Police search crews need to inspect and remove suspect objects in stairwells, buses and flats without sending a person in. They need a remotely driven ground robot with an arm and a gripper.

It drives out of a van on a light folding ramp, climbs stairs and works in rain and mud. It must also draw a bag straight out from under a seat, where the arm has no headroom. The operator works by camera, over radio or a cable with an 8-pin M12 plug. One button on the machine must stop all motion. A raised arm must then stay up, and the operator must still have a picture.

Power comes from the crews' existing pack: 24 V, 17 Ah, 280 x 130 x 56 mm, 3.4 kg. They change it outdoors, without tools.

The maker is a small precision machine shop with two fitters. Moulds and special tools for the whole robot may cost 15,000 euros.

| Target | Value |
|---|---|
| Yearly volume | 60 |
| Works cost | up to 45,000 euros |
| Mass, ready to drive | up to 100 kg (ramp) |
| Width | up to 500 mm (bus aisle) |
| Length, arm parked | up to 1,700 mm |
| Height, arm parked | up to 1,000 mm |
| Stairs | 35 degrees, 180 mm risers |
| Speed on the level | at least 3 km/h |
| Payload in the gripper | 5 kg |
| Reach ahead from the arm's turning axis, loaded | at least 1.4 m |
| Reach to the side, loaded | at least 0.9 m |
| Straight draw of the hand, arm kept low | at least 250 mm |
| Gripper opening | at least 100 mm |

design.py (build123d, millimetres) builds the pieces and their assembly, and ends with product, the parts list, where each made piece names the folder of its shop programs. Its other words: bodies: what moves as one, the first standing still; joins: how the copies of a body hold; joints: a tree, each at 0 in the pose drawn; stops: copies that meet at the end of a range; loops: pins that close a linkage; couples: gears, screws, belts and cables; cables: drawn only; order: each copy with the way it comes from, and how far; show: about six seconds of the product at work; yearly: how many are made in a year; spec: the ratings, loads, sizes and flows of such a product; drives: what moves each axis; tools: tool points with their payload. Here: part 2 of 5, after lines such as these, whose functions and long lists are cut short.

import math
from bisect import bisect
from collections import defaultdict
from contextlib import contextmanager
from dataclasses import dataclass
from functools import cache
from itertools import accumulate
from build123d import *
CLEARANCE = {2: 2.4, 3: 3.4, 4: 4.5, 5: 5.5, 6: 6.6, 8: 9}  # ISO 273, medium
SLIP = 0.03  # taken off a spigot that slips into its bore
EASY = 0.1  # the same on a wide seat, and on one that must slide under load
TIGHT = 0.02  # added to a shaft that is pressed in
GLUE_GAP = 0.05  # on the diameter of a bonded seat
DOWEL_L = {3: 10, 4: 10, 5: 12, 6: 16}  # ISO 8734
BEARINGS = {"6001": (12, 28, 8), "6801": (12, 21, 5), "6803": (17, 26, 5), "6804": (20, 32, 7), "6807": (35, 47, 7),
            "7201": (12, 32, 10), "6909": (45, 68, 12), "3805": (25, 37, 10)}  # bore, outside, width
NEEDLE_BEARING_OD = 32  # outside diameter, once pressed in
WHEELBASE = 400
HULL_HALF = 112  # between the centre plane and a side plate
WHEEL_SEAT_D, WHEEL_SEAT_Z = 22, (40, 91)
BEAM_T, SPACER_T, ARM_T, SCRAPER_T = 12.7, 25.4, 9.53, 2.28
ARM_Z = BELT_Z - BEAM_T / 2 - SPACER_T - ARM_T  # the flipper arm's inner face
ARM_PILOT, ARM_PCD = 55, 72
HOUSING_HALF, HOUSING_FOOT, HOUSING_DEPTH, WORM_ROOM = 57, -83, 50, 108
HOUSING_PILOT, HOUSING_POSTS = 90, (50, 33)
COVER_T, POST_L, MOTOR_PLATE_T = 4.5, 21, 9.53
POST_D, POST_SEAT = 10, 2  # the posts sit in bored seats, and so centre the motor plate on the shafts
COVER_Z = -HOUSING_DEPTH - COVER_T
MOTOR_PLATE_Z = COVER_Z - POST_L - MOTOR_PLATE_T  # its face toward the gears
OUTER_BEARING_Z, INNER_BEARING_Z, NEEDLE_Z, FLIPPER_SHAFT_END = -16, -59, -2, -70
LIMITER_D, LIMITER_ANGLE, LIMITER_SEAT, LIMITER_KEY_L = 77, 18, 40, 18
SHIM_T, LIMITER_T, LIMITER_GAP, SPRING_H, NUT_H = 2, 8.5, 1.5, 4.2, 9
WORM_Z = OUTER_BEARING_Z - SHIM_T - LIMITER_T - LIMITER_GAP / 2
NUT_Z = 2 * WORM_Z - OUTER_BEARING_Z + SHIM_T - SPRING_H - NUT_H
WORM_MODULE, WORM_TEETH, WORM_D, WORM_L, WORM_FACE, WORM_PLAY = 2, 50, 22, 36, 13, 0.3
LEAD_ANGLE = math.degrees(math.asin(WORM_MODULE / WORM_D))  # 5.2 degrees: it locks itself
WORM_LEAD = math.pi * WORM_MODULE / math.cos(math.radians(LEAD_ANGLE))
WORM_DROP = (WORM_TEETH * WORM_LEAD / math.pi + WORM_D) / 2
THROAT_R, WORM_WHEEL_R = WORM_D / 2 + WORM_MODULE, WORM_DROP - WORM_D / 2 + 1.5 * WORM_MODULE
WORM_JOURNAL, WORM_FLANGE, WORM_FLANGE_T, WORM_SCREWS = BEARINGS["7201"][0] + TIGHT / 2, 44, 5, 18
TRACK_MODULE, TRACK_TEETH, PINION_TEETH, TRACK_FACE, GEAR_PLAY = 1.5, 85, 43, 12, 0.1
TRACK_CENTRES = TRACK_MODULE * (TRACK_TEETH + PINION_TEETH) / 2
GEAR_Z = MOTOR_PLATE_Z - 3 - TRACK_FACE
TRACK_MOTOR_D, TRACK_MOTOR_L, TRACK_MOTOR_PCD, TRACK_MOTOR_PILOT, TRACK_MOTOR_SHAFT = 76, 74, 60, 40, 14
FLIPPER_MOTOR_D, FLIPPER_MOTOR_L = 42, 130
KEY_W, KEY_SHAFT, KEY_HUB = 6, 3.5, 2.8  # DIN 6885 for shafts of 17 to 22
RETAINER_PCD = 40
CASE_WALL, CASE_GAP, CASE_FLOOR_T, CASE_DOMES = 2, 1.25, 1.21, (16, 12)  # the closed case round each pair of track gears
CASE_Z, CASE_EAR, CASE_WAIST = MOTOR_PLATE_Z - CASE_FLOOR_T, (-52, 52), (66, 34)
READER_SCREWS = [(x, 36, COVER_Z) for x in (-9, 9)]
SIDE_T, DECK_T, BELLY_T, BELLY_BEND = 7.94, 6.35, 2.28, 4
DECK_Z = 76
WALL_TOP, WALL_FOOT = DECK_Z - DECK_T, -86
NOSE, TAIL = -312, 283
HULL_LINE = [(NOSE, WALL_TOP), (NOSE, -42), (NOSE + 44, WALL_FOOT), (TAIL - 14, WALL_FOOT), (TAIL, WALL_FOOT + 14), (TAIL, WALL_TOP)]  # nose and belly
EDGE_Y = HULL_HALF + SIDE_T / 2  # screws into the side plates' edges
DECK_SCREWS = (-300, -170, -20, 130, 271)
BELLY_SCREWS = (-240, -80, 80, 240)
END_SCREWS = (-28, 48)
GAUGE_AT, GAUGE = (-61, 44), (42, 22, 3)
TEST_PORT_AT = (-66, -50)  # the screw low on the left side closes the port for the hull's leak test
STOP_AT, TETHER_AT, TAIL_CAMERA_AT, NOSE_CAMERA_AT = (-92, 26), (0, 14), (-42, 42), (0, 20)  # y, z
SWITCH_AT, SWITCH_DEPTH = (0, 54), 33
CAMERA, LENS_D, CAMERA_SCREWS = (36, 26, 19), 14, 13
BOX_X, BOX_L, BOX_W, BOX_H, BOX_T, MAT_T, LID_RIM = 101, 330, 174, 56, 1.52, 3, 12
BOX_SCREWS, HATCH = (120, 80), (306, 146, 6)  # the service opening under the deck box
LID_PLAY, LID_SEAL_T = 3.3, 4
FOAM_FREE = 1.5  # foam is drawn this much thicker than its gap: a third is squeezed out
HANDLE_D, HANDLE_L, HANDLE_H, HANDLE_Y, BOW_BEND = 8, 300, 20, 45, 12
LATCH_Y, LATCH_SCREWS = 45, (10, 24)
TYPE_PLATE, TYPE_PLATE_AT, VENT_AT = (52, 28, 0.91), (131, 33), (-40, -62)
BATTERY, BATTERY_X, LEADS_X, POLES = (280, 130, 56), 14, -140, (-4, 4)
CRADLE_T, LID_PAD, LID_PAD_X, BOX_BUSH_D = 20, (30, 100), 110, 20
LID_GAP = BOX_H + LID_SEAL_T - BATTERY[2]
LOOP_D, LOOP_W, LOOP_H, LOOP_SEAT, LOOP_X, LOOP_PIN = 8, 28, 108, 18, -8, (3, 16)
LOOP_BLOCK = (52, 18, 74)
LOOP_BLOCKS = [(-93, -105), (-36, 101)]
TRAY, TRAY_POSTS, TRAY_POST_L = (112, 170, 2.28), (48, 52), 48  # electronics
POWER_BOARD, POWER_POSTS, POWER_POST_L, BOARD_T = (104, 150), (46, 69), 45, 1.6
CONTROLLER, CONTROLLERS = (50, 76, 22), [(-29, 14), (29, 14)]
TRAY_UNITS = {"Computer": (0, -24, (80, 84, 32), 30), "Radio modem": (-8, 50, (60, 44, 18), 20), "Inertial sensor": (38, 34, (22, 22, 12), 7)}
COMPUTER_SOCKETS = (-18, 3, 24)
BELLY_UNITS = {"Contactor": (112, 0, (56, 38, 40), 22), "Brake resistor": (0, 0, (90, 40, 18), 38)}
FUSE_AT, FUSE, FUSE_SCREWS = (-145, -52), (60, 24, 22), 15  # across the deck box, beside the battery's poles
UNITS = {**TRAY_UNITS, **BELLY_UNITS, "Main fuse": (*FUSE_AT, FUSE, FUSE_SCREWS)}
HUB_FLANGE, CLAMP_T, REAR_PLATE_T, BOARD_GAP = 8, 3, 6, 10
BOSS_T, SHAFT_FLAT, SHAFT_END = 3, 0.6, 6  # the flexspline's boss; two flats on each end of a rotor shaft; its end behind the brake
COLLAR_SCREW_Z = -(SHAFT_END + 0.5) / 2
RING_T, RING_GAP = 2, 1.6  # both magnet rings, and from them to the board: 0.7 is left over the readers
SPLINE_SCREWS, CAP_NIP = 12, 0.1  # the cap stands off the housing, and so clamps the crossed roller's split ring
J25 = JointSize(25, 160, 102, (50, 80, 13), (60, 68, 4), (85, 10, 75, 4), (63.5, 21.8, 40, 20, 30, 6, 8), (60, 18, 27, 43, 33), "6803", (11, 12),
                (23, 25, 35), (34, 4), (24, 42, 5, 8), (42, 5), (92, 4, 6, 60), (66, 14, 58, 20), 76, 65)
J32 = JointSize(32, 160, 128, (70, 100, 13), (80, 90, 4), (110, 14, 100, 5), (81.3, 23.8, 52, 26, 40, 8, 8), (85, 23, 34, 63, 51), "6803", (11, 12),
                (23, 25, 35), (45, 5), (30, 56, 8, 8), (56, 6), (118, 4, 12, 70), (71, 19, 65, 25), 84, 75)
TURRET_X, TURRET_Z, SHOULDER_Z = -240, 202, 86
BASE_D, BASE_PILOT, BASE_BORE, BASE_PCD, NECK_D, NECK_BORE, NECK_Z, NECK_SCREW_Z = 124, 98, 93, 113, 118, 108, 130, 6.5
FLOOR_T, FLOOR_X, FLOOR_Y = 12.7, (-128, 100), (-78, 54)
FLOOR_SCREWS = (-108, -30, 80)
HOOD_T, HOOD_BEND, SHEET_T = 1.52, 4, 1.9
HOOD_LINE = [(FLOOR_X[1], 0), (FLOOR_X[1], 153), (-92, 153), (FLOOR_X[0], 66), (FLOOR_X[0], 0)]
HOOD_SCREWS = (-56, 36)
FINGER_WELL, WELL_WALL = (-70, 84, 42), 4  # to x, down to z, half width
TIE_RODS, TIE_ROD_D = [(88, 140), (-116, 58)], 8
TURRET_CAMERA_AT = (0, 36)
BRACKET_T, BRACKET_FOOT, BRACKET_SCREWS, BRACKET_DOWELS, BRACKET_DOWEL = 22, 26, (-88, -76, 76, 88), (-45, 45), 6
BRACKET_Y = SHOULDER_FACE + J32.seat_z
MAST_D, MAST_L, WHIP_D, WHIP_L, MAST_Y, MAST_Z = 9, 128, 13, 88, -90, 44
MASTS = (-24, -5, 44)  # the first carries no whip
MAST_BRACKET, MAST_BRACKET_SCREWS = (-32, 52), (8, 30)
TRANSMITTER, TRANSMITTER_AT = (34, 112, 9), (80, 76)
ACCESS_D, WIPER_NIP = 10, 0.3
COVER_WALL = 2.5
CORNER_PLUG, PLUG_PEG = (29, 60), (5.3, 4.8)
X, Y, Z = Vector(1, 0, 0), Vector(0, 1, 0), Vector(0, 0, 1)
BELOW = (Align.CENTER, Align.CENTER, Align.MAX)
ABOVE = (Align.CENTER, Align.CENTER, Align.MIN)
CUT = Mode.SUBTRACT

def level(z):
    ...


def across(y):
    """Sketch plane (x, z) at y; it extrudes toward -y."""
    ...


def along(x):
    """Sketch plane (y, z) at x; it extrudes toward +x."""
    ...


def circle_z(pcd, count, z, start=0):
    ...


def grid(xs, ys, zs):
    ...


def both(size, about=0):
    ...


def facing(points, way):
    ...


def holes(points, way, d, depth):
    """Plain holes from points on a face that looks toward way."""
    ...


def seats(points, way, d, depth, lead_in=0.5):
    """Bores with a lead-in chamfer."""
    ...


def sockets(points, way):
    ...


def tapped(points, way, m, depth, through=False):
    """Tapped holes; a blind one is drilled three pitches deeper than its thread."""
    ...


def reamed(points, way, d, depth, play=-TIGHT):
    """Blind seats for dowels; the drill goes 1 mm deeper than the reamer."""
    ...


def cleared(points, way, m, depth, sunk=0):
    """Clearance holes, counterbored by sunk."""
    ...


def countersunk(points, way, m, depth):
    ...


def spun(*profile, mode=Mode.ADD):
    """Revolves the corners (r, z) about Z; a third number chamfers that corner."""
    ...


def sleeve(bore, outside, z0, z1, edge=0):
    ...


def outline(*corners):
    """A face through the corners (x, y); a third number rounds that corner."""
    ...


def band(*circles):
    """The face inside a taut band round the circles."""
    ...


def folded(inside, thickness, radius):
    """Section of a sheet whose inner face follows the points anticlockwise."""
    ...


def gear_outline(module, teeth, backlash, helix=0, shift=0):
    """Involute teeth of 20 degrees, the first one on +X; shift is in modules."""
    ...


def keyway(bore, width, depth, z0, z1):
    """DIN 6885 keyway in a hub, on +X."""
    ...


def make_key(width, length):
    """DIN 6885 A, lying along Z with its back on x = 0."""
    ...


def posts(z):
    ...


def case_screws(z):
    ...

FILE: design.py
@cache
def make_motor_plate():
    with BuildPart() as plate:
        with BuildSketch(level(MOTOR_PLATE_Z)):
            add(band((-HOUSING_POSTS[0], HOUSING_POSTS[1], 7), (-HOUSING_POSTS[0], -HOUSING_POSTS[1], 7), (TRACK_CENTRES, 0, 39.99)))
            for y in (-1, 1):
                add(band((-HOUSING_POSTS[0], y * HOUSING_POSTS[1], 7.5), (CASE_EAR[0], y * CASE_EAR[1], 5)))
                add(outline((-40, y * 6, 4.2), (-24, y * 6, 4.2), (-16, y * 22, 4.2), (38, y * 22, 4.2), (38, y * 32, 4.2), (-40, y * 32, 4.2)), mode=CUT)
        extrude(amount=MOTOR_PLATE_T)
        seats([(0, 0, MOTOR_PLATE_Z)], -Z, *BEARINGS["6804"][1:])
        holes([(0, 0, MOTOR_PLATE_Z)], -Z, 29, MOTOR_PLATE_T)
        holes([(TRACK_CENTRES, 0, MOTOR_PLATE_Z)], -Z, TRACK_MOTOR_PILOT, MOTOR_PLATE_T)
        cleared(posts(MOTOR_PLATE_Z) + track_motor_screws(MOTOR_PLATE_Z), -Z, 5, MOTOR_PLATE_T, sunk=5)
        holes(posts(MOTOR_PLATE_Z + MOTOR_PLATE_T), Z, POST_D, POST_SEAT)
        tapped(circle_z(RETAINER_PCD, 4, MOTOR_PLATE_Z, 45) + case_screws(MOTOR_PLATE_Z), -Z, 3, MOTOR_PLATE_T, through=True)
    return plate.part


def track_motor_screws(z):
    return [(x + TRACK_CENTRES, y, z) for x, y, _ in circle_z(TRACK_MOTOR_PCD, 4, z, 45)]


def case_rounds(wall):
    """Circles (x, y, r) round the track gear and its pinion."""
    return [(x, 0, TRACK_MODULE * (teeth / 2 + 1) + CASE_GAP + wall) for x, teeth in ((0, TRACK_TEETH), (TRACK_CENTRES, PINION_TEETH))]


def case_outline():
    (gear, pinion), (x, y) = case_rounds(CASE_WALL), CASE_EAR
    return level(CASE_Z) * band(pinion, gear, (x, y, 5), gear, (x, -y, 5), gear)


@cache
def make_gear_case_floor():
    """Lies on the motor plate, and keeps the wheel shaft's bearing in its seat."""
    with BuildPart() as floor:
        extrude(case_outline(), amount=CASE_FLOOR_T)
        holes([(0, 0, CASE_Z)], -Z, 29, CASE_FLOOR_T)
        holes([(TRACK_CENTRES, 0, CASE_Z)], -Z, 19.5, CASE_FLOOR_T)
        cleared(circle_z(RETAINER_PCD, 4, CASE_Z, 45) + case_screws(CASE_Z), -Z, 3, CASE_FLOOR_T)
    return floor.part


@cache
def make_gear_case():
    """Keeps the grease in and the cables out; the domes cover the shafts' end screws."""
    with BuildPart() as case:
        extrude(case_outline(), amount=-CASE_WALL)
        for wall, mode in ((CASE_WALL, Mode.ADD), (0, CUT)):
            for (x, y, r), dome in zip(case_rounds(wall), CASE_DOMES):
                with Locations((x, y, CASE_Z)):
                    Cylinder(r, CASE_Z - GEAR_Z + 1 + wall, align=BELOW, mode=mode)
                    Cylinder(dome - CASE_WALL + wall, CASE_Z - GEAR_Z + 6.3 + wall, align=BELOW, mode=mode)
        cleared(case_screws(CASE_Z), Z, 3, CASE_WALL)
    return case.part


LIMITER_KEYS = [Rot(0, 0, angle) * Pos(LIMITER_SEAT / 2 - KEY_SHAFT, 0, WORM_Z) for angle in (0, 180)]


@cache
def make_flipper_shaft():
    top, flange, thread_end = ARM_Z + ARM_T, 9, NUT_Z - 0.8
    inner, outer, cup = (BEARINGS["6807"][0] + TIGHT) / 2, BEARINGS["6909"][0] / 2, NEEDLE_BEARING_OD / 2 - TIGHT
    shoulder = 18.4, INNER_BEARING_Z + BEARINGS["6807"][2] + 0.1  # takes a push from the side into the inner bearing
    with BuildPart() as shaft:
        spun((13.5, FLIPPER_SHAFT_END), (inner, FLIPPER_SHAFT_END, 0.5), (inner, shoulder[1]), shoulder, (shoulder[0], thread_end),
             (LIMITER_SEAT / 2, thread_end, 1), (LIMITER_SEAT / 2, OUTER_BEARING_Z + 0.2), (outer, OUTER_BEARING_Z + 0.2, 0.5), (outer, -4), (25, -4, 0.5), (25, flange), (ARM_PCD / 2 + 6, flange, 0.5), (ARM_PCD / 2 + 6, ARM_Z, 0.5),
             (ARM_PILOT / 2 - SLIP / 2, ARM_Z), (ARM_PILOT / 2 - SLIP / 2, top, 0.5), (cup, top, 0.5), (cup, NEEDLE_Z), (13.5, NEEDLE_Z))
        for key in LIMITER_KEYS:
            add(key * make_key(KEY_W, LIMITER_KEY_L), mode=CUT)
        tapped(circle_z(ARM_PCD, 6, ARM_Z), Z, 6, ARM_Z - flange, through=True)
    return shaft.part


@cache
def make_wheel_shaft():
    gear_r, shoulder, (seat, end) = BEARINGS["6804"][0] / 2, MOTOR_PLATE_Z + BEARINGS["6804"][2], WHEEL_SEAT_Z
    wheel_r = (WHEEL_SEAT_D - SLIP) / 2
    with BuildPart() as shaft:
        spun((0, GEAR_Z + 0.2), (gear_r, GEAR_Z + 0.2, 0.5), (gear_r, shoulder), (11.5, shoulder), (11.5, NEEDLE_Z - 6), (12.5, NEEDLE_Z - 3), (12.5, seat, 0.3),
             (wheel_r, seat), (wheel_r, end - 0.2, 0.5), (0, end - 0.2))
        for r, z, length in ((gear_r, GEAR_Z + 7.5, 12), (WHEEL_SEAT_D / 2, (seat + end) / 2, 36)):
            add(Pos(r - KEY_SHAFT, 0, z) * make_key(KEY_W, length), mode=CUT)
        tapped([(0, 0, end - 0.2)], Z, 8, 16)
        tapped([(0, 0, GEAR_Z + 0.2)], -Z, 6, 14)
    return shaft.part


def limiter_r(z):
    return LIMITER_D / 2 + abs(z) * math.tan(math.radians(LIMITER_ANGLE))


def throat(z):
    """How far the worm wheel's teeth rise at z, to wrap round the worm."""
    return THROAT_R - math.sqrt(THROAT_R ** 2 - z ** 2)


@cache
def make_limiter_plate():
    """A cone that slides on the shaft's two keys; z = 0 in the worm wheel's middle."""
    bore, (front, back) = (LIMITER_SEAT + EASY) / 2, (LIMITER_GAP / 2, LIMITER_GAP / 2 + LIMITER_T)
    with BuildPart() as plate:
        spun((bore, front, 0.4), (limiter_r(front), front), (limiter_r(back), back), (bore, back, 0.4))
        Box(LIMITER_SEAT + 2 * KEY_HUB, KEY_W, back, align=ABOVE, mode=CUT)
    return plate.part


@cache
def make_worm_wheel():
    """A throated rim, centred and driven by the limiter's two cones."""
    half, twist = WORM_FACE / 2, math.degrees(math.tan(math.radians(LEAD_ANGLE)) / (WORM_DROP - WORM_D / 2))
    with BuildPart() as wheel:
        loft([Location((0, 0, z), z * twist) * gear_outline(WORM_MODULE, WORM_TEETH, WORM_PLAY, LEAD_ANGLE, throat(z) / WORM_MODULE) for z in (-half, -0.6 * half, 0, 0.6 * half, half)])
        Cylinder(WORM_WHEEL_R, 2 * WORM_FACE, mode=Mode.INTERSECT)
        spun((0, -half), *((limiter_r(z), z) for z in (-half, 0, half)), (0, half), mode=CUT)
    return wheel.part


@cache
def make_worm():
    journal, end, shoulder = WORM_JOURNAL / 2, HOUSING_HALF - 0.3, HOUSING_HALF - BEARINGS["7201"][2]
    root, tip, shank = WORM_D / 2 - 1.25 * WORM_MODULE, WORM_D / 2 + WORM_MODULE, 8.3
    gap = lambda r: WORM_LEAD / 4 + (r - WORM_D / 2) * math.tan(math.radians(20))
    section = Face(Wire.make_polygon([(r, 0, side * gap(r)) for r, side in ((root, -1), (tip + 0.3, -1), (tip + 0.3, 1), (root, 1))]))
    groove = Solid.sweep(section, Helix(WORM_LEAD, WORM_LEAD, WORM_D / 2), is_frenet=True)
    with BuildPart() as worm:
        half = [(journal, end, 0.4), (journal, shoulder), (shank, shoulder), (shank, WORM_L / 2 + 3), (tip, WORM_L / 2 - 2)]
        spun((0, -end), *((r, -z, *c) for r, z, *c in half), *half[::-1], (0, end))
        for turn in range(-4, 4):
            add(Pos(0, 0, turn * WORM_LEAD) * groove, mode=CUT)
        with Locations((0, 0, end)):  # slot for the motor's tongue
            Box(4.1, 20, 7, align=BELOW, mode=CUT)
    return worm.part


@cache
def make_worm_cap():
    with BuildPart() as cap:
        with BuildSketch():
            RectangleRounded(WORM_FLANGE, WORM_FLANGE, 4)
        extrude(amount=WORM_FLANGE_T)
        holes([(0, 0, 0)], -Z, 24, 2)
        cleared(grid(both(WORM_SCREWS), both(WORM_SCREWS), [WORM_FLANGE_T]), Z, 4, WORM_FLANGE_T)
    return cap.part


@cache
def make_track_gear():
    """Its origin is on the face toward the hull's middle."""
    bore, hub = BEARINGS["6804"][0] + SLIP, MOTOR_PLATE_Z - GEAR_Z
    with BuildPart() as gear:
        extrude(gear_outline(TRACK_MODULE, TRACK_TEETH, GEAR_PLAY), amount=TRACK_FACE)
        sleeve(0, 27, 0, hub - 0.5)
        sleeve(0, 23.5, 0, hub)
        spun((17, 3.5), (57, 3.5), (57, TRACK_FACE), (17, TRACK_FACE), mode=CUT)
        holes(circle_z(74, 6, 3.5), Z, 25, 3.5)
        holes([(0, 0, 0)], -Z, bore, hub)
        keyway(bore, KEY_W, KEY_HUB, 0, hub)
    return gear.part


@cache
def make_track_pinion():
    with BuildPart() as pinion:
        extrude(gear_outline(TRACK_MODULE, PINION_TEETH, GEAR_PLAY), amount=TRACK_FACE)
        holes(circle_z(39, 6, TRACK_FACE, 30), Z, 13, TRACK_FACE)
        holes([(0, 0, 0)], -Z, TRACK_MOTOR_SHAFT, TRACK_FACE)
        keyway(TRACK_MOTOR_SHAFT, 5, 2.3, 0, TRACK_FACE)
    return pinion.part


@cache
def make_track_motor():
    with BuildPart() as motor:
        r = TRACK_MOTOR_D / 2
        spun((9.3, -3), (TRACK_MOTOR_PILOT / 2 - SLIP / 2, -3, 0.5), (TRACK_MOTOR_PILOT / 2 - SLIP / 2, 0), (r, 0, 1), (r, 30), (r - 1, 30), (r - 1, 32), (r, 32),
             (r, 56), (r - 6, 56), (r - 6, TRACK_MOTOR_L, 2), (0, TRACK_MOTOR_L), (0, 20), (9.3, 20))
        holes(circle_z(TRACK_MOTOR_PCD, 4, 0, 45), -Z, 5, 10)
    return motor.part


@cache
def make_track_motor_shaft():
    end, r = GEAR_Z - MOTOR_PLATE_Z - MOTOR_PLATE_T, TRACK_MOTOR_SHAFT / 2
    with BuildPart() as shaft:
        spun((0, end + 0.2), (r - 0.005, end + 0.2, 0.5), (r - 0.005, end + TRACK_FACE), (9, end + TRACK_FACE), (9, 19.7), (0, 19.7))
        with Locations((r - 0.5, 0, end + TRACK_FACE / 2)):  # its key
            Box(5, 4.98, TRACK_FACE - 2)
        holes([(0, 0, end + 0.2)], -Z, 6, 14)
    return shaft.part


@cache
def make_flipper_motor():
    r = FLIPPER_MOTOR_D / 2
    with BuildPart() as motor:
        with BuildSketch():
            RectangleRounded(WORM_FLANGE, WORM_FLANGE, 4)
        extrude(amount=WORM_FLANGE_T)
        spun((0, 1), (r, 1), (r, 46), (r - 1, 46), (r - 1, 100), (r - 2, 100), (r - 2, FLIPPER_MOTOR_L, 1.5), (0, FLIPPER_MOTOR_L))
        holes([(0, 0, 0)], -Z, 24, 1)
        holes([(0, 0, 0)], -Z, 10.5, 20)
        cleared(grid(both(WORM_SCREWS), both(WORM_SCREWS), [WORM_FLANGE_T]), Z, 4, WORM_FLANGE_T)
    return motor.part


@cache
def make_flipper_motor_shaft():
    with BuildPart() as shaft:
        sleeve(0, 10, -6.8, 19.7)
        with Locations(*[(x, 0, 0) for x in both(5)]):
            Box(6, 12, 7, align=BELOW, mode=CUT)
    return shaft.part


@cache
def make_disc_spring():
    with BuildPart() as spring:  # DIN 2093 B 80, as pressed
        spun((20.5, 0), (22, 0), (40, SPRING_H - 3), (40, SPRING_H), (38.5, SPRING_H), (20.5, 3))
    return spring.part


@cache
def make_limiter_nut():
    with BuildPart() as nut:  # DIN 981 KM 8
        spun((LIMITER_SEAT / 2, 0), (29, 0, 0.5), (29, NUT_H - 2.5), (25, NUT_H), (LIMITER_SEAT / 2, NUT_H))
        with PolarLocations(29, 4):
            Box(5, 6, NUT_H, align=ABOVE, mode=CUT)
    return nut.part


@cache
def make_encoder_reader():
    with BuildPart() as reader:
        with Locations((0, 36, COVER_Z)):
            Box(26, 12, 14.5, align=BELOW)
        with Locations((0, 29.3, INNER_BEARING_Z - 4)):
            Box(12, 6, 6, align=BELOW)
        cleared(READER_SCREWS, Z, 3, 14.5)
    return reader.part


# ================================================================ Hull
def controller_screws(x, y, z):
    return grid([x], both(CONTROLLER[1] / 2 + 5, y), [z])


def unit_screws(units, z):
    return [(x + side, y, z) for x, y, _, half in units.values() for side in both(half)]


def camera_screws(x, y, z):
    return grid([x], both(CAMERA_SCREWS, y), [z])


def side_plate():
    with BuildPart() as plate:
        with BuildSketch():
            add(outline(HULL_LINE[0], *((*p, BELLY_BEND) for p in HULL_LINE[1:-1]), HULL_LINE[-1]))
        extrude(amount=SIDE_T)
        with BuildSketch():  # pockets on the inner face
            with Locations((-104, -22), (104, -22)):
                RectangleRounded(68, 96, 8.5)
            with Locations((0, -52)):
                RectangleRounded(124, 36, 8.5)
        extrude(amount=SIDE_T - 3, mode=CUT)
        for x in both(WHEELBASE / 2):
            holes([(x, 0, SIDE_T)], Z, HOUSING_PILOT, SIDE_T)
            cleared([(x + u, v, SIDE_T) for u, v, _ in posts(0)], Z, 6, SIDE_T)
        tapped([p for at in CONTROLLERS for p in controller_screws(*at, 0)], -Z, 4, SIDE_T, through=True)
        for points, way in ((grid(DECK_SCREWS, [WALL_TOP], [SIDE_T / 2]), Y), (grid(BELLY_SCREWS, [WALL_FOOT], [SIDE_T / 2]), -Y),
                            (grid([NOSE], END_SCREWS, [SIDE_T / 2]), -X), (grid([TAIL], END_SCREWS, [SIDE_T / 2]), X)):
            tapped(points, way, 4, 9)
    return plate.part


@cache
def make_left_side_plate():
    with BuildPart() as plate:
        add(side_plate())
        with BuildSketch(level(SIDE_T)):  # seat of the battery gauge
            with Locations(GAUGE_AT):
                RectangleRounded(GAUGE[0] + 0.2, GAUGE[1] + 0.2, 3.5)
        extrude(amount=-GAUGE[2], mode=CUT)
        holes([(GAUGE_AT[0] - 10, GAUGE_AT[1] + 3, SIDE_T)], Z, 7, SIDE_T)
        tapped([(*TEST_PORT_AT, SIDE_T)], Z, 4, SIDE_T, through=True)
    return plate.part


@cache
def make_right_side_plate():
    with BuildPart() as plate:
        add(side_plate())
        mirror(about=Plane.YZ, mode=Mode.REPLACE)
    return plate.part


@cache
def make_belly_pan():
    nose, tail, under = NOSE - BELLY_T, TAIL + BELLY_T, WALL_FOOT - BELLY_T
    with BuildPart() as pan:
        with BuildSketch(across(0)):
            add(folded(HULL_LINE, BELLY_T, BELLY_BEND))
        extrude(amount=HULL_HALF + SIDE_T, both=True)
        cleared(grid(BELLY_SCREWS, both(EDGE_Y), [under]) + grid(*map(both, TRAY_POSTS), [under]), -Z, 4, BELLY_T)
        cleared(unit_screws(BELLY_UNITS, under), -Z, 3, BELLY_T)
        for x, way, camera in ((nose, -X, NOSE_CAMERA_AT), (tail, X, TAIL_CAMERA_AT)):
            cleared(grid([x], both(EDGE_Y), END_SCREWS), way, 4, BELLY_T)
            cleared(camera_screws(x, *camera), way, 3, BELLY_T)
            holes([(x, *camera)], way, LENS_D + 0.5, BELLY_T)
        holes([(tail, *at) for at in (STOP_AT, TETHER_AT, SWITCH_AT)], X, 16.3, BELLY_T)
    return pan.part


def box_screws(z):
    return grid(both(BOX_SCREWS[0], BOX_X), both(BOX_SCREWS[1]), [z])


def loop_block_screws(z):
    return [(x + side, y, z) for x, y in LOOP_BLOCKS for side in both(16)]


@cache
def make_deck():
    with BuildPart() as deck:
        with BuildSketch(level(WALL_TOP)):
            with Locations(((NOSE + TAIL) / 2, 0)):
                RectangleRounded(TAIL - NOSE + 2 * BELLY_T, 2 * (HULL_HALF + SIDE_T), 2)
            with Locations((BOX_X, 0)):
                RectangleRounded(*HATCH, mode=CUT)
        extrude(amount=DECK_T)
        holes([(TURRET_X, 0, DECK_Z)], Z, BASE_PILOT, DECK_T)
        cleared([(TURRET_X + x, y, z) for x, y, z in circle_z(BASE_PCD, 6, DECK_Z)], Z, 6, DECK_T)
        cleared(grid(DECK_SCREWS, both(EDGE_Y), [DECK_Z]), Z, 4, DECK_T)
        cleared(loop_block_screws(DECK_Z), Z, 6, DECK_T)
        tapped(box_screws(DECK_Z), Z, 5, DECK_T, through=True)
    return deck.part


@cache
def make_electronics_tray():
    with BuildPart() as tray:
        with BuildSketch():
            RectangleRounded(*TRAY[:2], 6)
        extrude(amount=-TRAY[2])
        cleared(grid(*map(both, TRAY_POSTS), [0]), Z, 4, TRAY[2])
        cleared(unit_screws(TRAY_UNITS, 0) + grid(*map(both, POWER_POSTS), [0]), Z, 3, TRAY[2])
    return tray.part


@cache
def make_power_board():
    with BuildPart() as board:
        with BuildSketch():
            Rectangle(*POWER_BOARD)
        extrude(amount=BOARD_T)
        holes(grid(*map(both, POWER_POSTS), [BOARD_T]), Z, 3.2, BOARD_T)
        holes([(x - side * PLUG_PEG[0], side * (CORNER_PLUG[1] + PLUG_PEG[1]), BOARD_T) for x in both(CORNER_PLUG[0]) for side in (-1, 1)], Z, 1.8, BOARD_T)
    return board.part


@cache
def make_boxed_unit(name):
    _, _, size, half = UNITS[name]
    with BuildPart() as unit:
        Box(*size, align=ABOVE)
        chamfer(unit.edges().group_by(Axis.Z)[-1], 1.5)
        if name in ("Computer", "Brake resistor"):  # cooling ribs
            with Locations((0, 0, size[2])), GridLocations(0, 6, 1, int(size[1] / 6) - 1):
                Box(size[0], 3, 5, align=BELOW, mode=CUT)
        holes(grid(both(half), [0], [0]), -Z, 3, 7)
        if name == "Computer":
            for way in (X, -X):
                sockets(grid([way.X * size[0] / 2], COMPUTER_SOCKETS, [size[2] / 2]), way)
    return unit.part


@cache
def make_motor_controller():
    with BuildPart() as controller:
        Box(*CONTROLLER, align=BELOW)
        chamfer(controller.edges().group_by(Axis.Z)[0], 2)
        Box(CONTROLLER[0], CONTROLLER[1] + 20, 3, align=BELOW)
        cleared(controller_screws(0, 0, 0), Z, 4, 3)
        sockets(grid((-18, 0, 18), [22], [-CONTROLLER[2]]), -Z)
        sockets(grid(both(12), [-CONTROLLER[1] / 2], [-15]), -Y)
        for way in (X, -X):
            sockets(grid([way.X * CONTROLLER[0] / 2], (20, 32), [-12]), way)
    return controller.part


@cache
def make_camera():
    """Its face lies on z = 0, and it looks along +Z."""
    with BuildPart() as camera:
        Box(*CAMERA, align=BELOW)
        chamfer(camera.edges().filter_by(Axis.Z), 2)
        spun((0, 0), (LENS_D / 2, 0), (LENS_D / 2, 7, 0.5), (5, 7), (4, 5.5), (0, 6))
        holes(grid(both(CAMERA_SCREWS), [0], [0]), Z, 3, 8)
    return camera.part


@cache
def make_stop_button():
    with BuildPart() as button:
        spun((0, -22), (7, -22), (7, -12), (8, -12), (8, 0), (11, 0), (11, 6), (7, 6), (7, 10), (15, 12), (15, 17), (11, 21), (0, 22))
    return button.part


@cache
def make_main_switch():
    with BuildPart() as switch:
        spun((0, -26), (7, -26), (7, -15), (8, -15), (8, 0), (9, 0), (9, 2, 0.8), (6, 2), (6, 2.3), (0, 2.3))
        with Locations(*grid((-4, 0, 4), [0], [-SWITCH_DEPTH])):  # its tabs
            Box(0.5, 2.8, 7, align=ABOVE)
    return switch.part


@cache
def make_tether_socket():
    with BuildPart() as socket:
        spun((0, -16), (6, -16), (6, -11), (8, -11), (8, 0), (11, 0), (11, 4), (6, 4), (6, 14), (0, 14))
    return socket.part


@cache
def make_tether_plug():
    with BuildPart() as plug:
        spun((6, 5), (9, 5, 0.5), (9, 18, 0.5), (7, 18), (7, 36), (4, 50), (0, 50), (0, 14), (6, 14))
    return plug.part


@cache
def make_panel_nut():
    with BuildPart() as nut:
        with BuildSketch():
            RegularPolygon(10, 6, major_radius=False)
            Circle(8, mode=CUT)
        extrude(amount=4)
    return nut.part


@cache
def make_battery_gauge():
    with BuildPart() as gauge:
        with BuildSketch():
            RectangleRounded(*GAUGE[:2], 3.5)
        extrude(amount=GAUGE[2] + 2)
        with Locations((0, 0, GAUGE[2] + 2)):
            Box(GAUGE[0] - 10, GAUGE[1] - 9, 0.8, align=BELOW, mode=CUT)
    return gauge.part


# ================================================================ Deck box
def tray_of_sheet(length, width, height):
    """Four walls folded up from a floor whose inner face is z = 0."""
    # The slits at the corners are filled with seam sealant before painting
    for plane, span, reach in ((across(0), length, width), (along(0), width, length)):
        section = folded([(-span / 2, height), (-span / 2, 0), (span / 2, 0), (span / 2, height)], BOX_T, BOX_T)
        extrude(plane * section, amount=reach / 2 - BOX_T - 0.5, both=True)


def latch_screws(x):
    return grid([x], both(LATCH_Y), LATCH_SCREWS)


def fuse_screws(z):
    return grid([FUSE_AT[0]], both(FUSE_SCREWS, FUSE_AT[1]), [z])


@cache
def make_deck_box():
    with BuildPart() as box:
        tray_of_sheet(BOX_L, BOX_W, BOX_H)
        cleared(grid(*map(both, BOX_SCREWS), [0]), Z, 5, BOX_T)
        holes([(LEADS_X, 0, 0)], Z, BOX_BUSH_D, BOX_T)
        cleared(fuse_screws(0), Z, 3, BOX_T)
        for way in (X, -X):
            cleared(latch_screws(way.X * BOX_L / 2), -way, 3, BOX_T)
    return box.part


@cache
def make_box_lid():
    """Drawn rim up."""
    with BuildPart() as lid:
        tray_of_sheet(BOX_L + 2 * LID_PLAY, BOX_W + 2 * LID_PLAY, LID_RIM)
        cleared(grid(both(HANDLE_L / 2), both(HANDLE_Y), [0]), Z, 4, BOX_T)
        holes([(VENT_AT[0], -VENT_AT[1], 0)], Z, ACCESS_D, BOX_T)
    return lid.part


@cache
def make_type_plate():
    with BuildPart() as plate:
        with BuildSketch():
            RectangleRounded(*TYPE_PLATE[:2], 2)
        extrude(amount=TYPE_PLATE[2])
    return plate.part


@cache
def make_lid_seal():
    with BuildPart() as seal:
        with BuildSketch():
            RectangleRounded(BOX_L + 2 * LID_PLAY - 1, BOX_W + 2 * LID_PLAY - 1, 2)  # out to the rim, wherever the lid sits in its play
            RectangleRounded(BOX_L - 12, BOX_W - 12, 3, mode=CUT)
        extrude(amount=FOAM_FREE * LID_SEAL_T)
    return seal.part


@cache
def make_box_mat():
    with BuildPart() as mat:
        with BuildSketch():
            RectangleRounded(BOX_L + 2 * BOX_T, BOX_W + 2 * BOX_T, 4)
            RectangleRounded(*HATCH, mode=CUT)
            with Locations(*grid(*map(both, BOX_SCREWS), [0])):  # round the spacers
                Circle(4.1, mode=CUT)
        extrude(amount=FOAM_FREE * MAT_T / 2, both=True)
    return mat.part


@cache
def make_battery_cradle():
    with BuildPart() as cradle:
        with BuildSketch():
            RectangleRounded(BOX_L - 4, BOX_W - 4, 4)
            with Locations((BATTERY_X, 0)):
                RectangleRounded(BATTERY[0] - 1, BATTERY[1] - 1, 7.5, mode=CUT)
            with Locations((-BOX_SCREWS[0], 15)):  # room for the leads and the main fuse
                RectangleRounded(60, 120, 4, align=Align.MAX, mode=CUT)
            with Locations(*grid(both(BOX_SCREWS[0]), both(BOX_SCREWS[1] + 5), [0])):
                RectangleRounded(14, 22, 4, mode=CUT)
        extrude(amount=CRADLE_T)
    return cradle.part


@cache
def make_lid_pad():
    with BuildPart() as pad:
        Box(*LID_PAD, FOAM_FREE * LID_GAP, align=BELOW)
    return pad.part


@cache
def make_battery():
    with BuildPart() as battery:
        Box(*BATTERY, align=ABOVE)
        fillet(battery.edges().filter_by(Axis.Z), 8)
        with Locations(*[(-BATTERY[0] / 2, y, 40) for y in POLES]):
            Box(2 * 18, 7, 12)
    return battery.part


@cache
def make_draw_latch():
    """Shut: its base lies on the box's end wall at x = 0, and its hook on the lid."""
    out, top = LID_PLAY + 0.2, BOX_H + LID_SEAL_T + BOX_T
    with BuildPart() as latch:
        with BuildSketch(across(0)):
            add(outline((0, 4), (7, 4, 2), (13, 14, 3), (13, 40, 3), (out + 2, 48), (out + 2, top + 2, 2), (-8, top + 2), (-8, top), (out, top), (out, 44), (0, 44)))
        extrude(amount=9, both=True)
        holes(grid([0], [0], LATCH_SCREWS), -X, 3, 6)
    return latch.part


def bow(d, span, height, bend):
    """A rod bent to a U, standing on its two ends."""
    path = FilletPolyline((-span / 2, 0, 0), (-span / 2, 0, height), (span / 2, 0, height), (span / 2, 0, 0), radius=bend)
    return Solid.sweep(Face(Wire.make_circle(d / 2, Plane((-span / 2, 0, 0)))), Wire(path.edges()))


@cache
def make_lid_rail():
    rod = bow(HANDLE_D, HANDLE_L, HANDLE_H, BOW_BEND)
    with BuildPart() as rail:
        add(rod)
        tapped(grid(both(HANDLE_L / 2), [0], [0]), -Z, 4, 5.8)
    return rail.part


@cache
def make_lifting_loop():
    rod = bow(LOOP_D, LOOP_W, LOOP_H, BOW_BEND)
    with BuildPart() as loop:
        add(rod)
        holes(grid(both(LOOP_W / 2), [LOOP_D / 2], [LOOP_SEAT / 2]), Y, LOOP_PIN[0] + 0.2, LOOP_D)
    return loop.part


def loop_pins(y):
    return grid(both(LOOP_W / 2, LOOP_X), [y], [LOOP_BLOCK[2] - LOOP_SEAT / 2])


@cache
def make_loop_block():
    length, width, height = LOOP_BLOCK
    with BuildPart() as block:
        with BuildSketch(across(0)):
            add(outline((-length / 2 + 4, 0), (length / 2, 0), (length / 2, height - 14, 4), (length / 2 - 12, height, 4), (-length / 2 - 4, height, 3), (-length / 2 - 4, 24, 10)))
        extrude(amount=width / 2, both=True)
        tapped(grid(both(16), [0], [0]), -Z, 6, 12)
        holes(grid(both(LOOP_W / 2, LOOP_X), [0], [height]), Z, LOOP_D + 0.1, LOOP_SEAT)
        holes(loop_pins(width / 2), Y, LOOP_PIN[0] - TIGHT, width)
    return block.part


# ================================================================ Joint cartridge
@cache
def make_joint_cap(j):
    lip, seat, back = sum(j.roller[:2]) / 4 + 0.75, j.roller[1] / 2, CAP_NIP - HUB_FLANGE - 1.5
    with BuildPart() as cap:
        spun((j.seal[1] / 2, -1, 0.4), (j.d / 2, -1, 0.4), (j.d / 2, back, 0.4), (seat, back, 0.3), (seat, -HUB_FLANGE), (lip, -HUB_FLANGE), (lip, -5.5), (j.seal[1] / 2, -5.5))
        cleared(j.case_screws(-1), Z, j.case[1], -1 - back, sunk=j.case[1])
    return cap.part


@cache
def make_joint_housing(j):
    front, seat, room, spline = -HUB_FLANGE - 1.5, j.roller[1] / 2, j.cup[0] / 2 + 2, j.spline[0] / 2
    with BuildPart() as housing:
        spun((seat, front, 0.4), (j.d / 2, front, 0.4), (j.d / 2, j.seat_z, 0.4), (spline, j.seat_z, 0.4), (spline, j.spline_z), (room, j.spline_z), (room, j.roller_z), (seat, j.roller_z))
        cleared(j.case_screws(front), Z, j.case[1], front - j.seat_z)
        tapped(j.spline_screws(j.spline_z), -Z, j.spline[3], j.motor_screw + j.rim_z - j.spline_z + 1.5)
    return housing.part


def cup_dowel_depth(j):
    """The dowels end just inside the flexspline's boss, under the screws' heads."""
    return DOWEL_L[j.cup_pin[1]] - CLAMP_T - BOSS_T + 0.5


def output_holes(j, face, depth, sunk=0):
    """In a link that lies on the output face of a cartridge: the holes of its screws and dowels."""
    way, at = Plane(face).z_dir, lambda points: [(face * Pos(*point)).position for point in points]
    cleared(at(j.output_screws(depth)), way, j.output[2], depth, sunk)
    holes(at(j.output_dowels(depth)), way, j.output_pin[1] + SLIP, depth)


def flatted_bore(d, z0, z1):
    """A hub's bore for a rotor shaft's flatted end."""
    with BuildSketch(level(z0)) as bore:
        Circle(d / 2)
        Rectangle(d - 2 * SHAFT_FLAT, d, mode=Mode.INTERSECT)
    extrude(bore.sketch, amount=z1 - z0, mode=CUT)


@cache
def make_joint_hub(j):
    pilot, m, bore, spigot = (j.output[0] - SLIP) / 2, j.output[2], (j.tube[1] + GLUE_GAP) / 2, (j.cup[3] - SLIP) / 2
    seat, mouth, pin = (j.roller[0] + TIGHT) / 2, j.tube[0] / 2, j.cup_pin[1]
    with BuildPart() as hub:
        spun((mouth, 3, 0.5), (pilot, 3, 0.5), (pilot, 0), (j.seal[0] / 2, 0, 0.8), (j.seal[0] / 2, -HUB_FLANGE), (seat, -HUB_FLANGE),
             (seat, j.roller_z, 0.5), (spigot, j.roller_z), (spigot, j.cup_z - 2.5, 0.4), (bore, j.cup_z - 2.5, 0.3), (bore, -2), (mouth, -2))
        tapped(j.output_screws(0), Z, m, min(2 * m + 0.5, 13))
        reamed(j.output_dowels(0), Z, j.output_pin[1], DOWEL_L[j.output_pin[1]] / 2)
        tapped(j.cup_screws(j.roller_z), -Z, j.cup[5], 1.5 * j.cup[5] + 2.5)
        reamed(j.cup_dowels(j.roller_z), -Z, pin, cup_dowel_depth(j))
    return hub.part


@cache
def make_clamp_disc(j):
    with BuildPart() as disc:
        spun((j.cup[3] / 2, 0), (j.roller[0] / 2 + 4, 0), (j.roller[0] / 2 + 4, CLAMP_T, 0.3), (j.cup[3] / 2, CLAMP_T, 0.3))
        cleared(j.cup_screws(CLAMP_T), Z, j.cup[5], CLAMP_T)
        holes(j.cup_dowels(CLAMP_T), Z, j.cup_pin[1] + SLIP, CLAMP_T)
    return disc.part


@cache
def make_motor_can(j):
    outside, stator, seat = (j.spline[0] - SLIP) / 2, (j.motor[0] + GLUE_GAP) / 2, BEARINGS[j.bearing][1] / 2
    with BuildPart() as can:
        spun((seat - 1.5, j.can_z - 1), (j.cup[0] / 2 + 1, j.can_z - 1), (j.cup[0] / 2 + 1, j.can_z), (outside, j.can_z, 0.5), (outside, j.plate_z, 0.5), (stator, j.plate_z, 0.5),
             (stator, j.stack_z), (stator - 1.3, j.stack_z), (stator - 1.3, j.can_z - 7), (seat, j.can_z - 7, 0.3), (seat, j.can_z - 2), (seat - 1.5, j.can_z - 2))
        cleared(j.spline_screws(j.can_z), Z, j.spline[3], j.can_z - j.plate_z)
    return can.part


@cache
def make_rear_plate(j):
    """Its rim centres the brake."""
    outside, spigot, seat, pilot = j.spline[0] / 2 - 0.1, j.motor[0] / 2, BEARINGS[j.bearing][1] / 2, (j.brake[0] + SLIP) / 2
    with BuildPart() as plate:
        spun((seat - 1.5, j.brake_z), (pilot, j.brake_z), (pilot, j.rim_z, 0.3), (outside, j.rim_z, 0.4), (outside, j.plate_z), (spigot, j.plate_z), (spigot, j.plate_z + 1.5, 0.4), (spigot - 2, j.plate_z + 1.5),
             (spigot - 2, j.plate_z), (seat, j.plate_z, 0.3), (seat, j.brake_z + 1), (seat - 1.5, j.brake_z + 1))
        cleared(j.spline_screws(j.rim_z), -Z, j.spline[3], j.plate_z - j.rim_z)
        tapped(j.brake_screws(j.brake_z), -Z, 3, REAR_PLATE_T + 1.5, through=True)
        with BuildSketch(level(j.rim_z)):  # way for the motor's leads
            with Locations((-min(spigot - 7, j.lead_r - 4) - 20, 0)):
                SlotOverall(40, 8.2)
        extrude(amount=j.plate_z - j.rim_z + 1.5, mode=CUT)
    return plate.part

@cache
def make_rotor_shaft(j):
    r, drum, bore = (j.shaft + TIGHT / 2) / 2, (j.motor[4] - GLUE_GAP) / 2, j.tube[1] / 2 + 0.5
    front, stop, end = j.can_z - 7, j.stack_z + 2, j.ring_z - SHAFT_END
    with BuildPart() as shaft:
        spun((bore, j.spline_z - 0.3), (r, j.spline_z - 0.3, 0.4), (r, front), (r + 1.3, front), (r + 1.3, front - 1), (drum + 1.5, front - 1), (drum + 1.5, stop), (drum, stop),
             (drum, j.stack_z - j.motor[1] - 2, 0.5), (r + 1.3, j.stack_z - j.motor[1] - 2), (r + 1.3, j.plate_z), (r, j.plate_z), (r, end, 0.4), (bore, end))
        for z0, z1 in ((j.can_z + 0.3, j.spline_z), (end, j.brake_z - 0.5)):
            with Locations(*grid(both(j.shaft / 2 - SHAFT_FLAT + 1), [0], [z0])):
                Box(2, j.shaft, z1 - z0, align=ABOVE, mode=CUT)
    return shaft.part


@cache
def make_ring_collar(j):
    """Holds the brake's hub on its flats, and carries the rotor's magnet ring round the output's; z = 0 on the brake's back."""
    bore, (inner, outer), seat = (j.shaft + GLUE_GAP) / 2, (d / 2 for d in j.rings[1:]), RING_GAP + RING_T - BOARD_GAP
    with BuildPart() as collar:
        spun((bore, -0.5, 0.3), (outer + 1, -0.5, 0.3), (outer + 1, seat - 1), (outer + GLUE_GAP / 2, seat - 1), (outer + GLUE_GAP / 2, seat), (inner, seat), (inner, -SHAFT_END), (bore, -SHAFT_END))
        tapped([(outer + 1, 0, COLLAR_SCREW_Z)], X, 3, outer + 1 - bore + 1, through=True)
    return collar.part


@cache
def make_cable_tube(j):
    """It passes through the driver, and so keeps the cables off the board's edge."""
    with BuildPart() as tube:
        sleeve(*j.tube, j.board_z - BOARD_T, -2)
    return tube.part


@cache
def make_joint_driver(j):
    """Its underside faces the magnet rings."""
    with BuildPart() as board:
        sleeve(j.tube[1] + 1, j.board, 0, BOARD_T)
        holes(j.board_posts(BOARD_T), Z, 3.2, BOARD_T)
        holes(grid([-j.lead_r], (-4.8, 0, 4.8), [BOARD_T]), Z, 1.5, BOARD_T)
    return board.part


@cache
def make_roller_outer(j):
    (bore, outside, width), track = j.roller, 0.27 * j.roller[2]
    pitch = (bore + outside) / 4
    with BuildPart() as ring:
        spun((pitch + 0.25, 0), (outside / 2, 0, 0.5), (outside / 2, width, 0.5), (pitch + 0.25, width), (pitch + 0.25, width / 2 + track), (pitch + track + 0.25, width / 2), (pitch + 0.25, width / 2 - track))
    return ring.part


@cache
def make_roller_inner(j):
    """The inner ring, with the row of rollers as a ridge."""
    (bore, outside, width), track = j.roller, 0.27 * j.roller[2]
    pitch = (bore + outside) / 4
    with BuildPart() as ring:
        spun((bore / 2, 0, 0.5), (pitch - 0.25, 0), (pitch - 0.25, width / 2 - track), (pitch, width / 2 - track), (pitch + track, width / 2), (pitch, width / 2 + track),
             (pitch - 0.25, width / 2 + track), (pitch - 0.25, width), (bore / 2, width, 0.5))
    return ring.part


@cache
def make_circular_spline(j):
    with BuildPart() as ring:
        sleeve(j.cup[0] + 0.2, j.spline[0], j.can_z, j.spline_z, 0.4)
        cleared(j.spline_screws(j.spline_z), Z, j.spline[3], j.spline[1])
    return ring.part


@cache
def make_flexspline(j):
    r, boss, top = j.cup[0] / 2 - 0.2, j.cup[2] / 2, j.cup_z
    with BuildPart() as cup:
        spun((j.cup[3] / 2, top), (boss, top), (boss, top - 0.5), (r - 0.3, top - 0.5, 2), (r - 0.3, j.spline_z + 1), (r, j.spline_z), (r, j.can_z), (r - 1, j.can_z),
             (r - 1, top - 1.2, 1.8), (boss, top - 1.2), (boss, top - BOSS_T), (j.cup[3] / 2, top - BOSS_T))
        cleared(j.cup_screws(top), Z, j.cup[5], BOSS_T)
        holes(j.cup_dowels(top), Z, j.cup_pin[1] + SLIP, BOSS_T)
    return cup.part


@cache
def make_wave_generator(j):
    r, bore, front, back = j.cup[0] / 2 - 1.5, (j.shaft + GLUE_GAP) / 2, j.spline_z - 0.3, j.can_z + 0.3
    with BuildPart() as plug:
        spun((0, front), (r, front, 0.3), (r, back), (r - 1.5, back), (r - 1.5, back + 2), (r - 5, back + 2), (r - 5, back), (r - 7, back), (r - 7, front - 4),
             (bore + 2.5, front - 4), (bore + 2.5, back), (0, back))
        flatted_bore(2 * bore, back, front)
    return plug.part


@cache
def make_stator(j):
    (outside, stack, length, bore, _), z = j.motor, j.stack_z
    r0, r1, tall = bore / 2, outside / 2, (length - stack) / 2
    with BuildPart() as stator:
        spun((r0, z), (r0 + 1, z), (r0 + 1, z + tall, 1), (r1 - 1.8, z + tall, 1), (r1 - 1.8, z), (r1, z), (r1, z - stack), (r1 - 1.8, z - stack),
             (r1 - 1.8, z - stack - tall, 1), (r0 + 1, z - stack - tall, 1), (r0 + 1, z - stack), (r0, z - stack))
    return stator.part


@cache
def make_rotor(j):
    with BuildPart() as rotor:
        sleeve(j.motor[4], j.motor[3] - 1.2, j.stack_z - j.motor[1] - 2, j.stack_z + 2)
    return rotor.part


@cache
def make_brake_body(j):
    """Flange, armature and coil; z = 0 on the rear plate. Three screws hold it there, and its back has threads for the driver's posts."""
    (outside, length, pcd, _), hub = j.brake, j.shaft / 2 + 3.5
    with BuildPart() as brake:
        spun((hub, 0), (outside / 2, 0), (outside / 2, -length, 0.5), (hub, -length), (hub, -4.5), (pcd / 2 - 3, -4.5), (pcd / 2 - 3, -1.5), (hub, -1.5))
        cleared(j.brake_screws(0), Z, 3, length)
        holes(j.board_posts(-length), -Z, 3, 8)
    return brake.part


@cache
def make_brake_disc(j):
    """With its hub, which lies between the shoulder of the shaft's flats and the collar."""
    hub, rim, end = j.shaft / 2 + 3, j.brake[2] / 2 - 3.5, -j.brake[1] - 0.5
    with BuildPart() as disc:
        spun((0, -0.5), (hub, -0.5), (hub, -1.7), (rim, -1.7), (rim, -4.3), (hub, -4.3), (hub, -9), (hub - 1, -9), (hub - 1, end), (0, end))
        flatted_bore(j.shaft + GLUE_GAP, end, 0)
    return disc.part


# ================================================================ Sculpted covers
def section(x, y0, y1, z0, z1, n, mid, side):
    """Half an outline across X at x, on that side of mid. n: 2 an ellipse, 6 nearly square."""
    y, half, high = (y0 + y1) / 2, (y1 - y0) / 2, (z1 if side > 0 else z0) - mid
    turns = [k * math.pi / 400 for k in range(401)]
    fine = [Vector(x, y + half * math.copysign(abs(math.cos(t)) ** (2 / n), math.cos(t)), mid + high * abs(math.sin(t)) ** (2 / n) * (0 < k < 400)) for k, t in enumerate(turns)]
    run = [0, *accumulate((b - a).length for a, b in zip(fine, fine[1:]))]
    spots = [(bisect(run, s := run[-1] * k / 12) - 1, s) for k in range(1, 12)]
    points = [fine[0], *(fine[i] + (fine[i + 1] - fine[i]) * ((s - run[i]) / (run[i + 1] - run[i])) for i, s in spots), fine[-1]]
    ways = [Z * (way * side * run[-1] / 12) for way in (1, -1)]
    return Wire([Edge.make_spline(points, ways, parameters=list(range(13)), scale=False), Edge.make_line((x, y0, mid), (x, y1, mid))])


def rounded(row, depth, how):
    """Rows that close an end over depth: a barrel about "y", or "flat" with an edge of that radius."""
    x, y0, y1, z0, z1, n = row
    rows = []
    for f in (0.12, 0.2, 0.3, 0.4, 0.5, 0.6, 0.7, 0.8, 0.87, 0.93, 0.97, 0.99, 1):
        edge, scale = (abs(depth) * (1 - f), 1) if how == "flat" else (0, f)
        rows.append((x + depth * (1 - math.sqrt(1 - f * f)), y0 + edge, y1 - edge, z0 * scale + edge, z1 * scale - edge, n))
    return rows


def even(rows):
    """Rows at even steps, on curves that pass through the given ones and never overshoot them."""
    steps = [math.hypot(b[0] - a[0], max(abs(v - u) for u, v in zip(a[1:5], b[1:5]))) for a, b in zip(rows, rows[1:])]
    rates = [[(v - u) / h for u, v in zip(a, b)] for a, b, h in zip(rows, rows[1:], steps)]
    slopes = [rates[0], *([2 * p * q / (p + q) if p * q > 0 else 0 for p, q in zip(a, b)] for a, b in zip(rates, rates[1:])), rates[-1]]
    out, count = [], 28
    for i in range(count):
        s, k = i * sum(steps) / (count - 1), 0
        while k < len(steps) - 1 and s > steps[k]:
            s, k = s - steps[k], k + 1
        t, h = s / steps[k], steps[k]
        out.append([(1 + 2 * t) * (1 - t) ** 2 * a + t * (1 - t) ** 2 * h * p + t * t * (3 - 2 * t) * b + t * t * (t - 1) * h * q
                    for a, b, p, q in zip(rows[k], rows[k + 1], slopes[k], slopes[k + 1])])
    return out


def half_body(rows, side, end, wall=0):
    """A smooth half solid along X, open at its first row and closed at its last; with wall, the room inside it."""
    if wall:
        near = [(rows[max(k - 1, 0)], rows[min(k + 1, len(rows) - 1)]) for k in range(len(rows))]
        rows = [(r[0], *(r[i] + wall * math.hypot(1, (b[i] - a[i]) / (b[0] - a[0])) * (1 if i % 2 else -1) for i in range(1, 5)), r[5]) for r, (a, b) in zip(rows, near)]
        rows = [(rows[0][0] - 1, *rows[0][1:]), *rows[1:-1], (rows[-1][0] - wall, *rows[-1][1:])]
    rows = rows[:-1] + rounded(rows[-1], wall - end[0], end[1])[::-1]
    return Solid.make_loft([section(*row, -side * bool(wall), side) for row in even(rows)])


def half_shell(rows, side, end, bosses):
    """A half shell with screw bosses (x, y, z of the face that they stand on)."""
    outer, room, inner = (half_body(rows, side, end, wall) for wall in (0, COVER_WALL, COVER_WALL / 2))
    way = Z * side
    with BuildPart(mode=Mode.PRIVATE) as posts:
        with Locations(*facing(bosses, way)):
            Cylinder(5, 100, align=ABOVE)
        add(inner, mode=Mode.INTERSECT)
    with BuildPart() as shell:
        add(outer)
        add(room, mode=CUT)
        add(posts.part)
        holes(bosses, -way, CLEARANCE[3], 4)
        holes([Vector(p) + way * 3 for p in bosses], -way, 6.5, 100)
    return shell.part


# ================================================================ Turret
def radial(d, z, count=4, start=45):
    """Points round a cylinder, each with the way it looks."""
    return [(Vector(p), Vector(p[0], p[1]).normalized()) for p in circle_z(d, count, z, start)]


def neck_screws(d, z):
    return radial(d, z, 3, 0)


@cache
def make_turret_base():
    """Its origin is on the deck."""
    top, step, bore = TURRET_Z + J25.seat_z - DECK_Z, NECK_Z - DECK_Z, J25.spline[0] / 2
    with BuildPart() as base:
        spun((BASE_BORE / 2, -4, 0.5), (BASE_PILOT / 2 - 0.1, -4, 0.5), (BASE_PILOT / 2 - 0.1, 0), (BASE_D / 2, 0, 0.5), (BASE_D / 2, 20, 1), (BASE_D / 2 - 2, 20), (BASE_D / 2 - 2, step - 14, 1),
             (BASE_D / 2 - 3, step - 14), (BASE_D / 2 - 3, step, 1), (NECK_BORE / 2 - 0.1, step), (NECK_BORE / 2 - 0.1, top, 1), (bore, top, 0.5), (bore, top - 16), (BASE_BORE / 2, top - 16))
        tapped(circle_z(BASE_PCD, 6, 0), -Z, 6, 12)
        tapped(J25.case_screws(top), Z, J25.case[1], 10)
        for point, way in neck_screws(NECK_BORE - 0.2, step + NECK_SCREW_Z):
            tapped([point], way, 3, 6.5)
    return base.part


@cache
def make_turret_neck():
    with BuildPart() as neck:
        sleeve(NECK_BORE, NECK_D, 0, TURRET_Z - NECK_Z - 1, 0.8)
        for point, way in neck_screws(NECK_D, NECK_SCREW_Z):
            countersunk([point], way, 3, 5.5)
    return neck.part


def floor_edge_screws(side, out=0):
    return grid(FLOOR_SCREWS, [FLOOR_Y[side > 0] + side * out], [FLOOR_T / 2])


def hood_screws(end, out=0):
    return grid([FLOOR_X[end > 0] + end * out], HOOD_SCREWS, [FLOOR_T / 2])


def bracket_screws(z):
    return grid(BRACKET_SCREWS, [BRACKET_Y - BRACKET_T / 2], [z])


def bracket_dowels(z):
    return grid(BRACKET_DOWELS, [BRACKET_Y - BRACKET_T / 2], [z])


@cache
def make_turret_floor():
    with BuildPart() as floor:
        with Locations((FLOOR_X[0], FLOOR_Y[0], 0)):
            Box(FLOOR_X[1] - FLOOR_X[0], FLOOR_Y[1] - FLOOR_Y[0], FLOOR_T, align=(Align.MIN,) * 3)
        with BuildSketch(level(FLOOR_T)):  # pockets
            add(outline((-114, -60, 9), (86, -60, 9), (86, -22, 9), (34, -22, 9), (22, -32, 9), (-22, -32, 9), (-34, -22, 9), (-96, -22, 9), (-96, 14, 9),
                        (-36, 14, 9), (-36, 40, 9), (-114, 40, 8.5)))
            add(outline((36, 14, 9), (86, 14, 9), (86, 40, 9), (36, 40, 9)))
        extrude(amount=3 - FLOOR_T, mode=CUT)
        seats([(0, 0, 0)], -Z, J25.output[0], FLOOR_T)
        output_holes(J25, Pos(), FLOOR_T, sunk=5.7)
        tapped(bracket_screws(FLOOR_T), Z, 6, FLOOR_T, through=True)
        reamed(bracket_dowels(FLOOR_T), Z, BRACKET_DOWEL, DOWEL_L[BRACKET_DOWEL] / 2)
        for sign in (-1, 1):
            tapped(floor_edge_screws(sign), Y * sign, 4, 10)
            tapped(hood_screws(sign), X * sign, 4, 10)
    return floor.part


@cache
def make_shoulder_bracket():
    reach, r = BRACKET_SCREWS[-1] + 7, J32.d / 2
    with BuildPart() as bracket:
        with BuildSketch(across(BRACKET_Y)):
            add(outline((-reach, FLOOR_T), (reach, FLOOR_T), (reach, BRACKET_FOOT), (r, BRACKET_FOOT, 6), (r, SHOULDER_Z), (-r, SHOULDER_Z), (-r, BRACKET_FOOT, 6), (-reach, BRACKET_FOOT)))
            with Locations((0, SHOULDER_Z)):
                Circle(r)
                Circle(J32.spline[0] / 2 + 0.05, mode=CUT)
            add(outline((-12, 0), (12, 0), (12, 24, 6), (-12, 24, 6)), mode=CUT)  # cable way
        extrude(amount=BRACKET_T)
        tapped([(x, BRACKET_Y, SHOULDER_Z + z) for x, z, _ in J32.case_screws(0)], Y, J32.case[1], 13)
        cleared(bracket_screws(BRACKET_FOOT), Z, 6, BRACKET_FOOT - FLOOR_T)
        reamed(bracket_dowels(FLOOR_T), -Z, BRACKET_DOWEL, DOWEL_L[BRACKET_DOWEL] / 2 + 1, SLIP)
    return bracket.part


@cache
def make_turret_hood():
    with BuildPart() as hood:
        with BuildSketch(across(FLOOR_Y[1])):
            add(folded(HOOD_LINE, HOOD_T, HOOD_BEND))
        extrude(amount=FLOOR_Y[1] - FLOOR_Y[0])
        (x0, z0), (x1, z1) = HOOD_LINE[3], HOOD_LINE[2]
        mouth = Plane((x0 + (x1 - x0) * (FINGER_WELL[1] - z0) / (z1 - z0), 0, FINGER_WELL[1]), x_dir=Y, z_dir=(x1 - x0, 0, z1 - z0))
        with Locations(mouth):  # the well in which the fingers are parked
            Box(2 * FINGER_WELL[2], 10, 90, align=ABOVE, mode=CUT)
        with Locations((FINGER_WELL[0], 0, z1)):
            Box(40, 2 * FINGER_WELL[2], 10, align=(Align.MAX, Align.CENTER, Align.CENTER), mode=CUT)
        for end in (-1, 1):
            cleared(hood_screws(end, HOOD_T), X * end, 4, HOOD_T)
        holes([(FLOOR_X[0], *TURRET_CAMERA_AT)], X, LENS_D + 0.5, HOOD_T)
        cleared(camera_screws(FLOOR_X[0], *TURRET_CAMERA_AT), X, 3, HOOD_T)
    return hood.part


@cache
def make_well_liner():
    """Keeps rain and dirt out of the turret."""
    (rear, floor, half), (x0, z0), (x1, z1) = FINGER_WELL, HOOD_LINE[3], HOOD_LINE[2]
    under = floor - WELL_WALL
    with BuildPart() as liner:
        with BuildSketch(across(0)):
            add(outline((rear + WELL_WALL, under, 4), (rear + WELL_WALL, z1), (x1, z1, HOOD_BEND), (x0 + (x1 - x0) * (under - z0) / (z1 - z0), under)))
        extrude(amount=half + WELL_WALL, both=True)
        with Locations((rear, 0, floor)):
            Box(80, 2 * half, 80, align=(Align.MAX, Align.CENTER, Align.MIN), mode=CUT)
    return liner.part


def turret_side():
    """The blank of both side sheets, in x and z of the turret."""
    (rear, _), (_, top), (brow, _), (front, chin), _ = HOOD_LINE
    t, r = HOOD_T, HOOD_BEND + HOOD_T
    extrude(outline((rear + t, 0), (rear + t, top + t, r), (brow - 1, top + t, r), (front - t, chin + 0.3, r), (front - t, 0)), amount=SHEET_T)
    cleared([(x, z, SHEET_T) for x, z in TIE_RODS + [(x, FLOOR_T / 2) for x in FLOOR_SCREWS]], Z, 4, SHEET_T)


def transmitter_screws(y):
    return grid([TRANSMITTER_AT[0]], [y], both(TRANSMITTER[1] / 2 - 12, TRANSMITTER_AT[1]))


@cache
def make_turret_left_side():
    with BuildPart() as sheet:
        turret_side()
        cleared(grid(MAST_BRACKET_SCREWS, [MAST_Z - 6], [SHEET_T]), Z, 4, SHEET_T)
        cleared([(x, z, SHEET_T) for x, _, z in transmitter_screws(0)], Z, 3, SHEET_T)
        holes([(*TRANSMITTER_AT, SHEET_T)], Z, 18, SHEET_T)  # round the sockets on the transmitter's back, which covers it
    return sheet.part


@cache
def make_turret_right_side():
    with BuildPart() as sheet:
        turret_side()
        with BuildSketch():
            with Locations((0, SHOULDER_Z)):
                Circle(J32.d / 2 + 0.5)
        extrude(amount=SHEET_T, mode=CUT)
    return sheet.part


@cache
def make_tie_rod():
    length = FLOOR_Y[1] - FLOOR_Y[0]
    with BuildPart() as rod:
        sleeve(0, TIE_ROD_D, 0, length, 0.4)
        tapped([(0, 0, length)], Z, 4, 10)
        tapped([(0, 0, 0)], -Z, 4, 10)
    return rod.part


@cache
def make_mast_bracket():
    wall = FLOOR_Y[0] - SHEET_T
    with BuildPart() as bracket:
        with BuildSketch(level(MAST_Z)):
            add(outline((MAST_BRACKET[0], wall), (MAST_BRACKET[0], MAST_Y - 7, 6), (MAST_BRACKET[1], MAST_Y - 7, 6), (MAST_BRACKET[1], wall)))
        extrude(amount=-12)
        cleared(grid(MASTS, [MAST_Y], [MAST_Z - 12]), -Z, 4, 12, sunk=5)
        tapped(grid(MAST_BRACKET_SCREWS, [wall], [MAST_Z - 6]), Y, 4, 10)
    return bracket.part


@cache
def make_antenna_mast():
    with BuildPart() as mast:
        sleeve(0, MAST_D, 0, MAST_L, 0.8)
        tapped([(0, 0, MAST_L)], Z, 4, 11)
        tapped([(0, 0, 0)], -Z, 4, 11)
    return mast.part
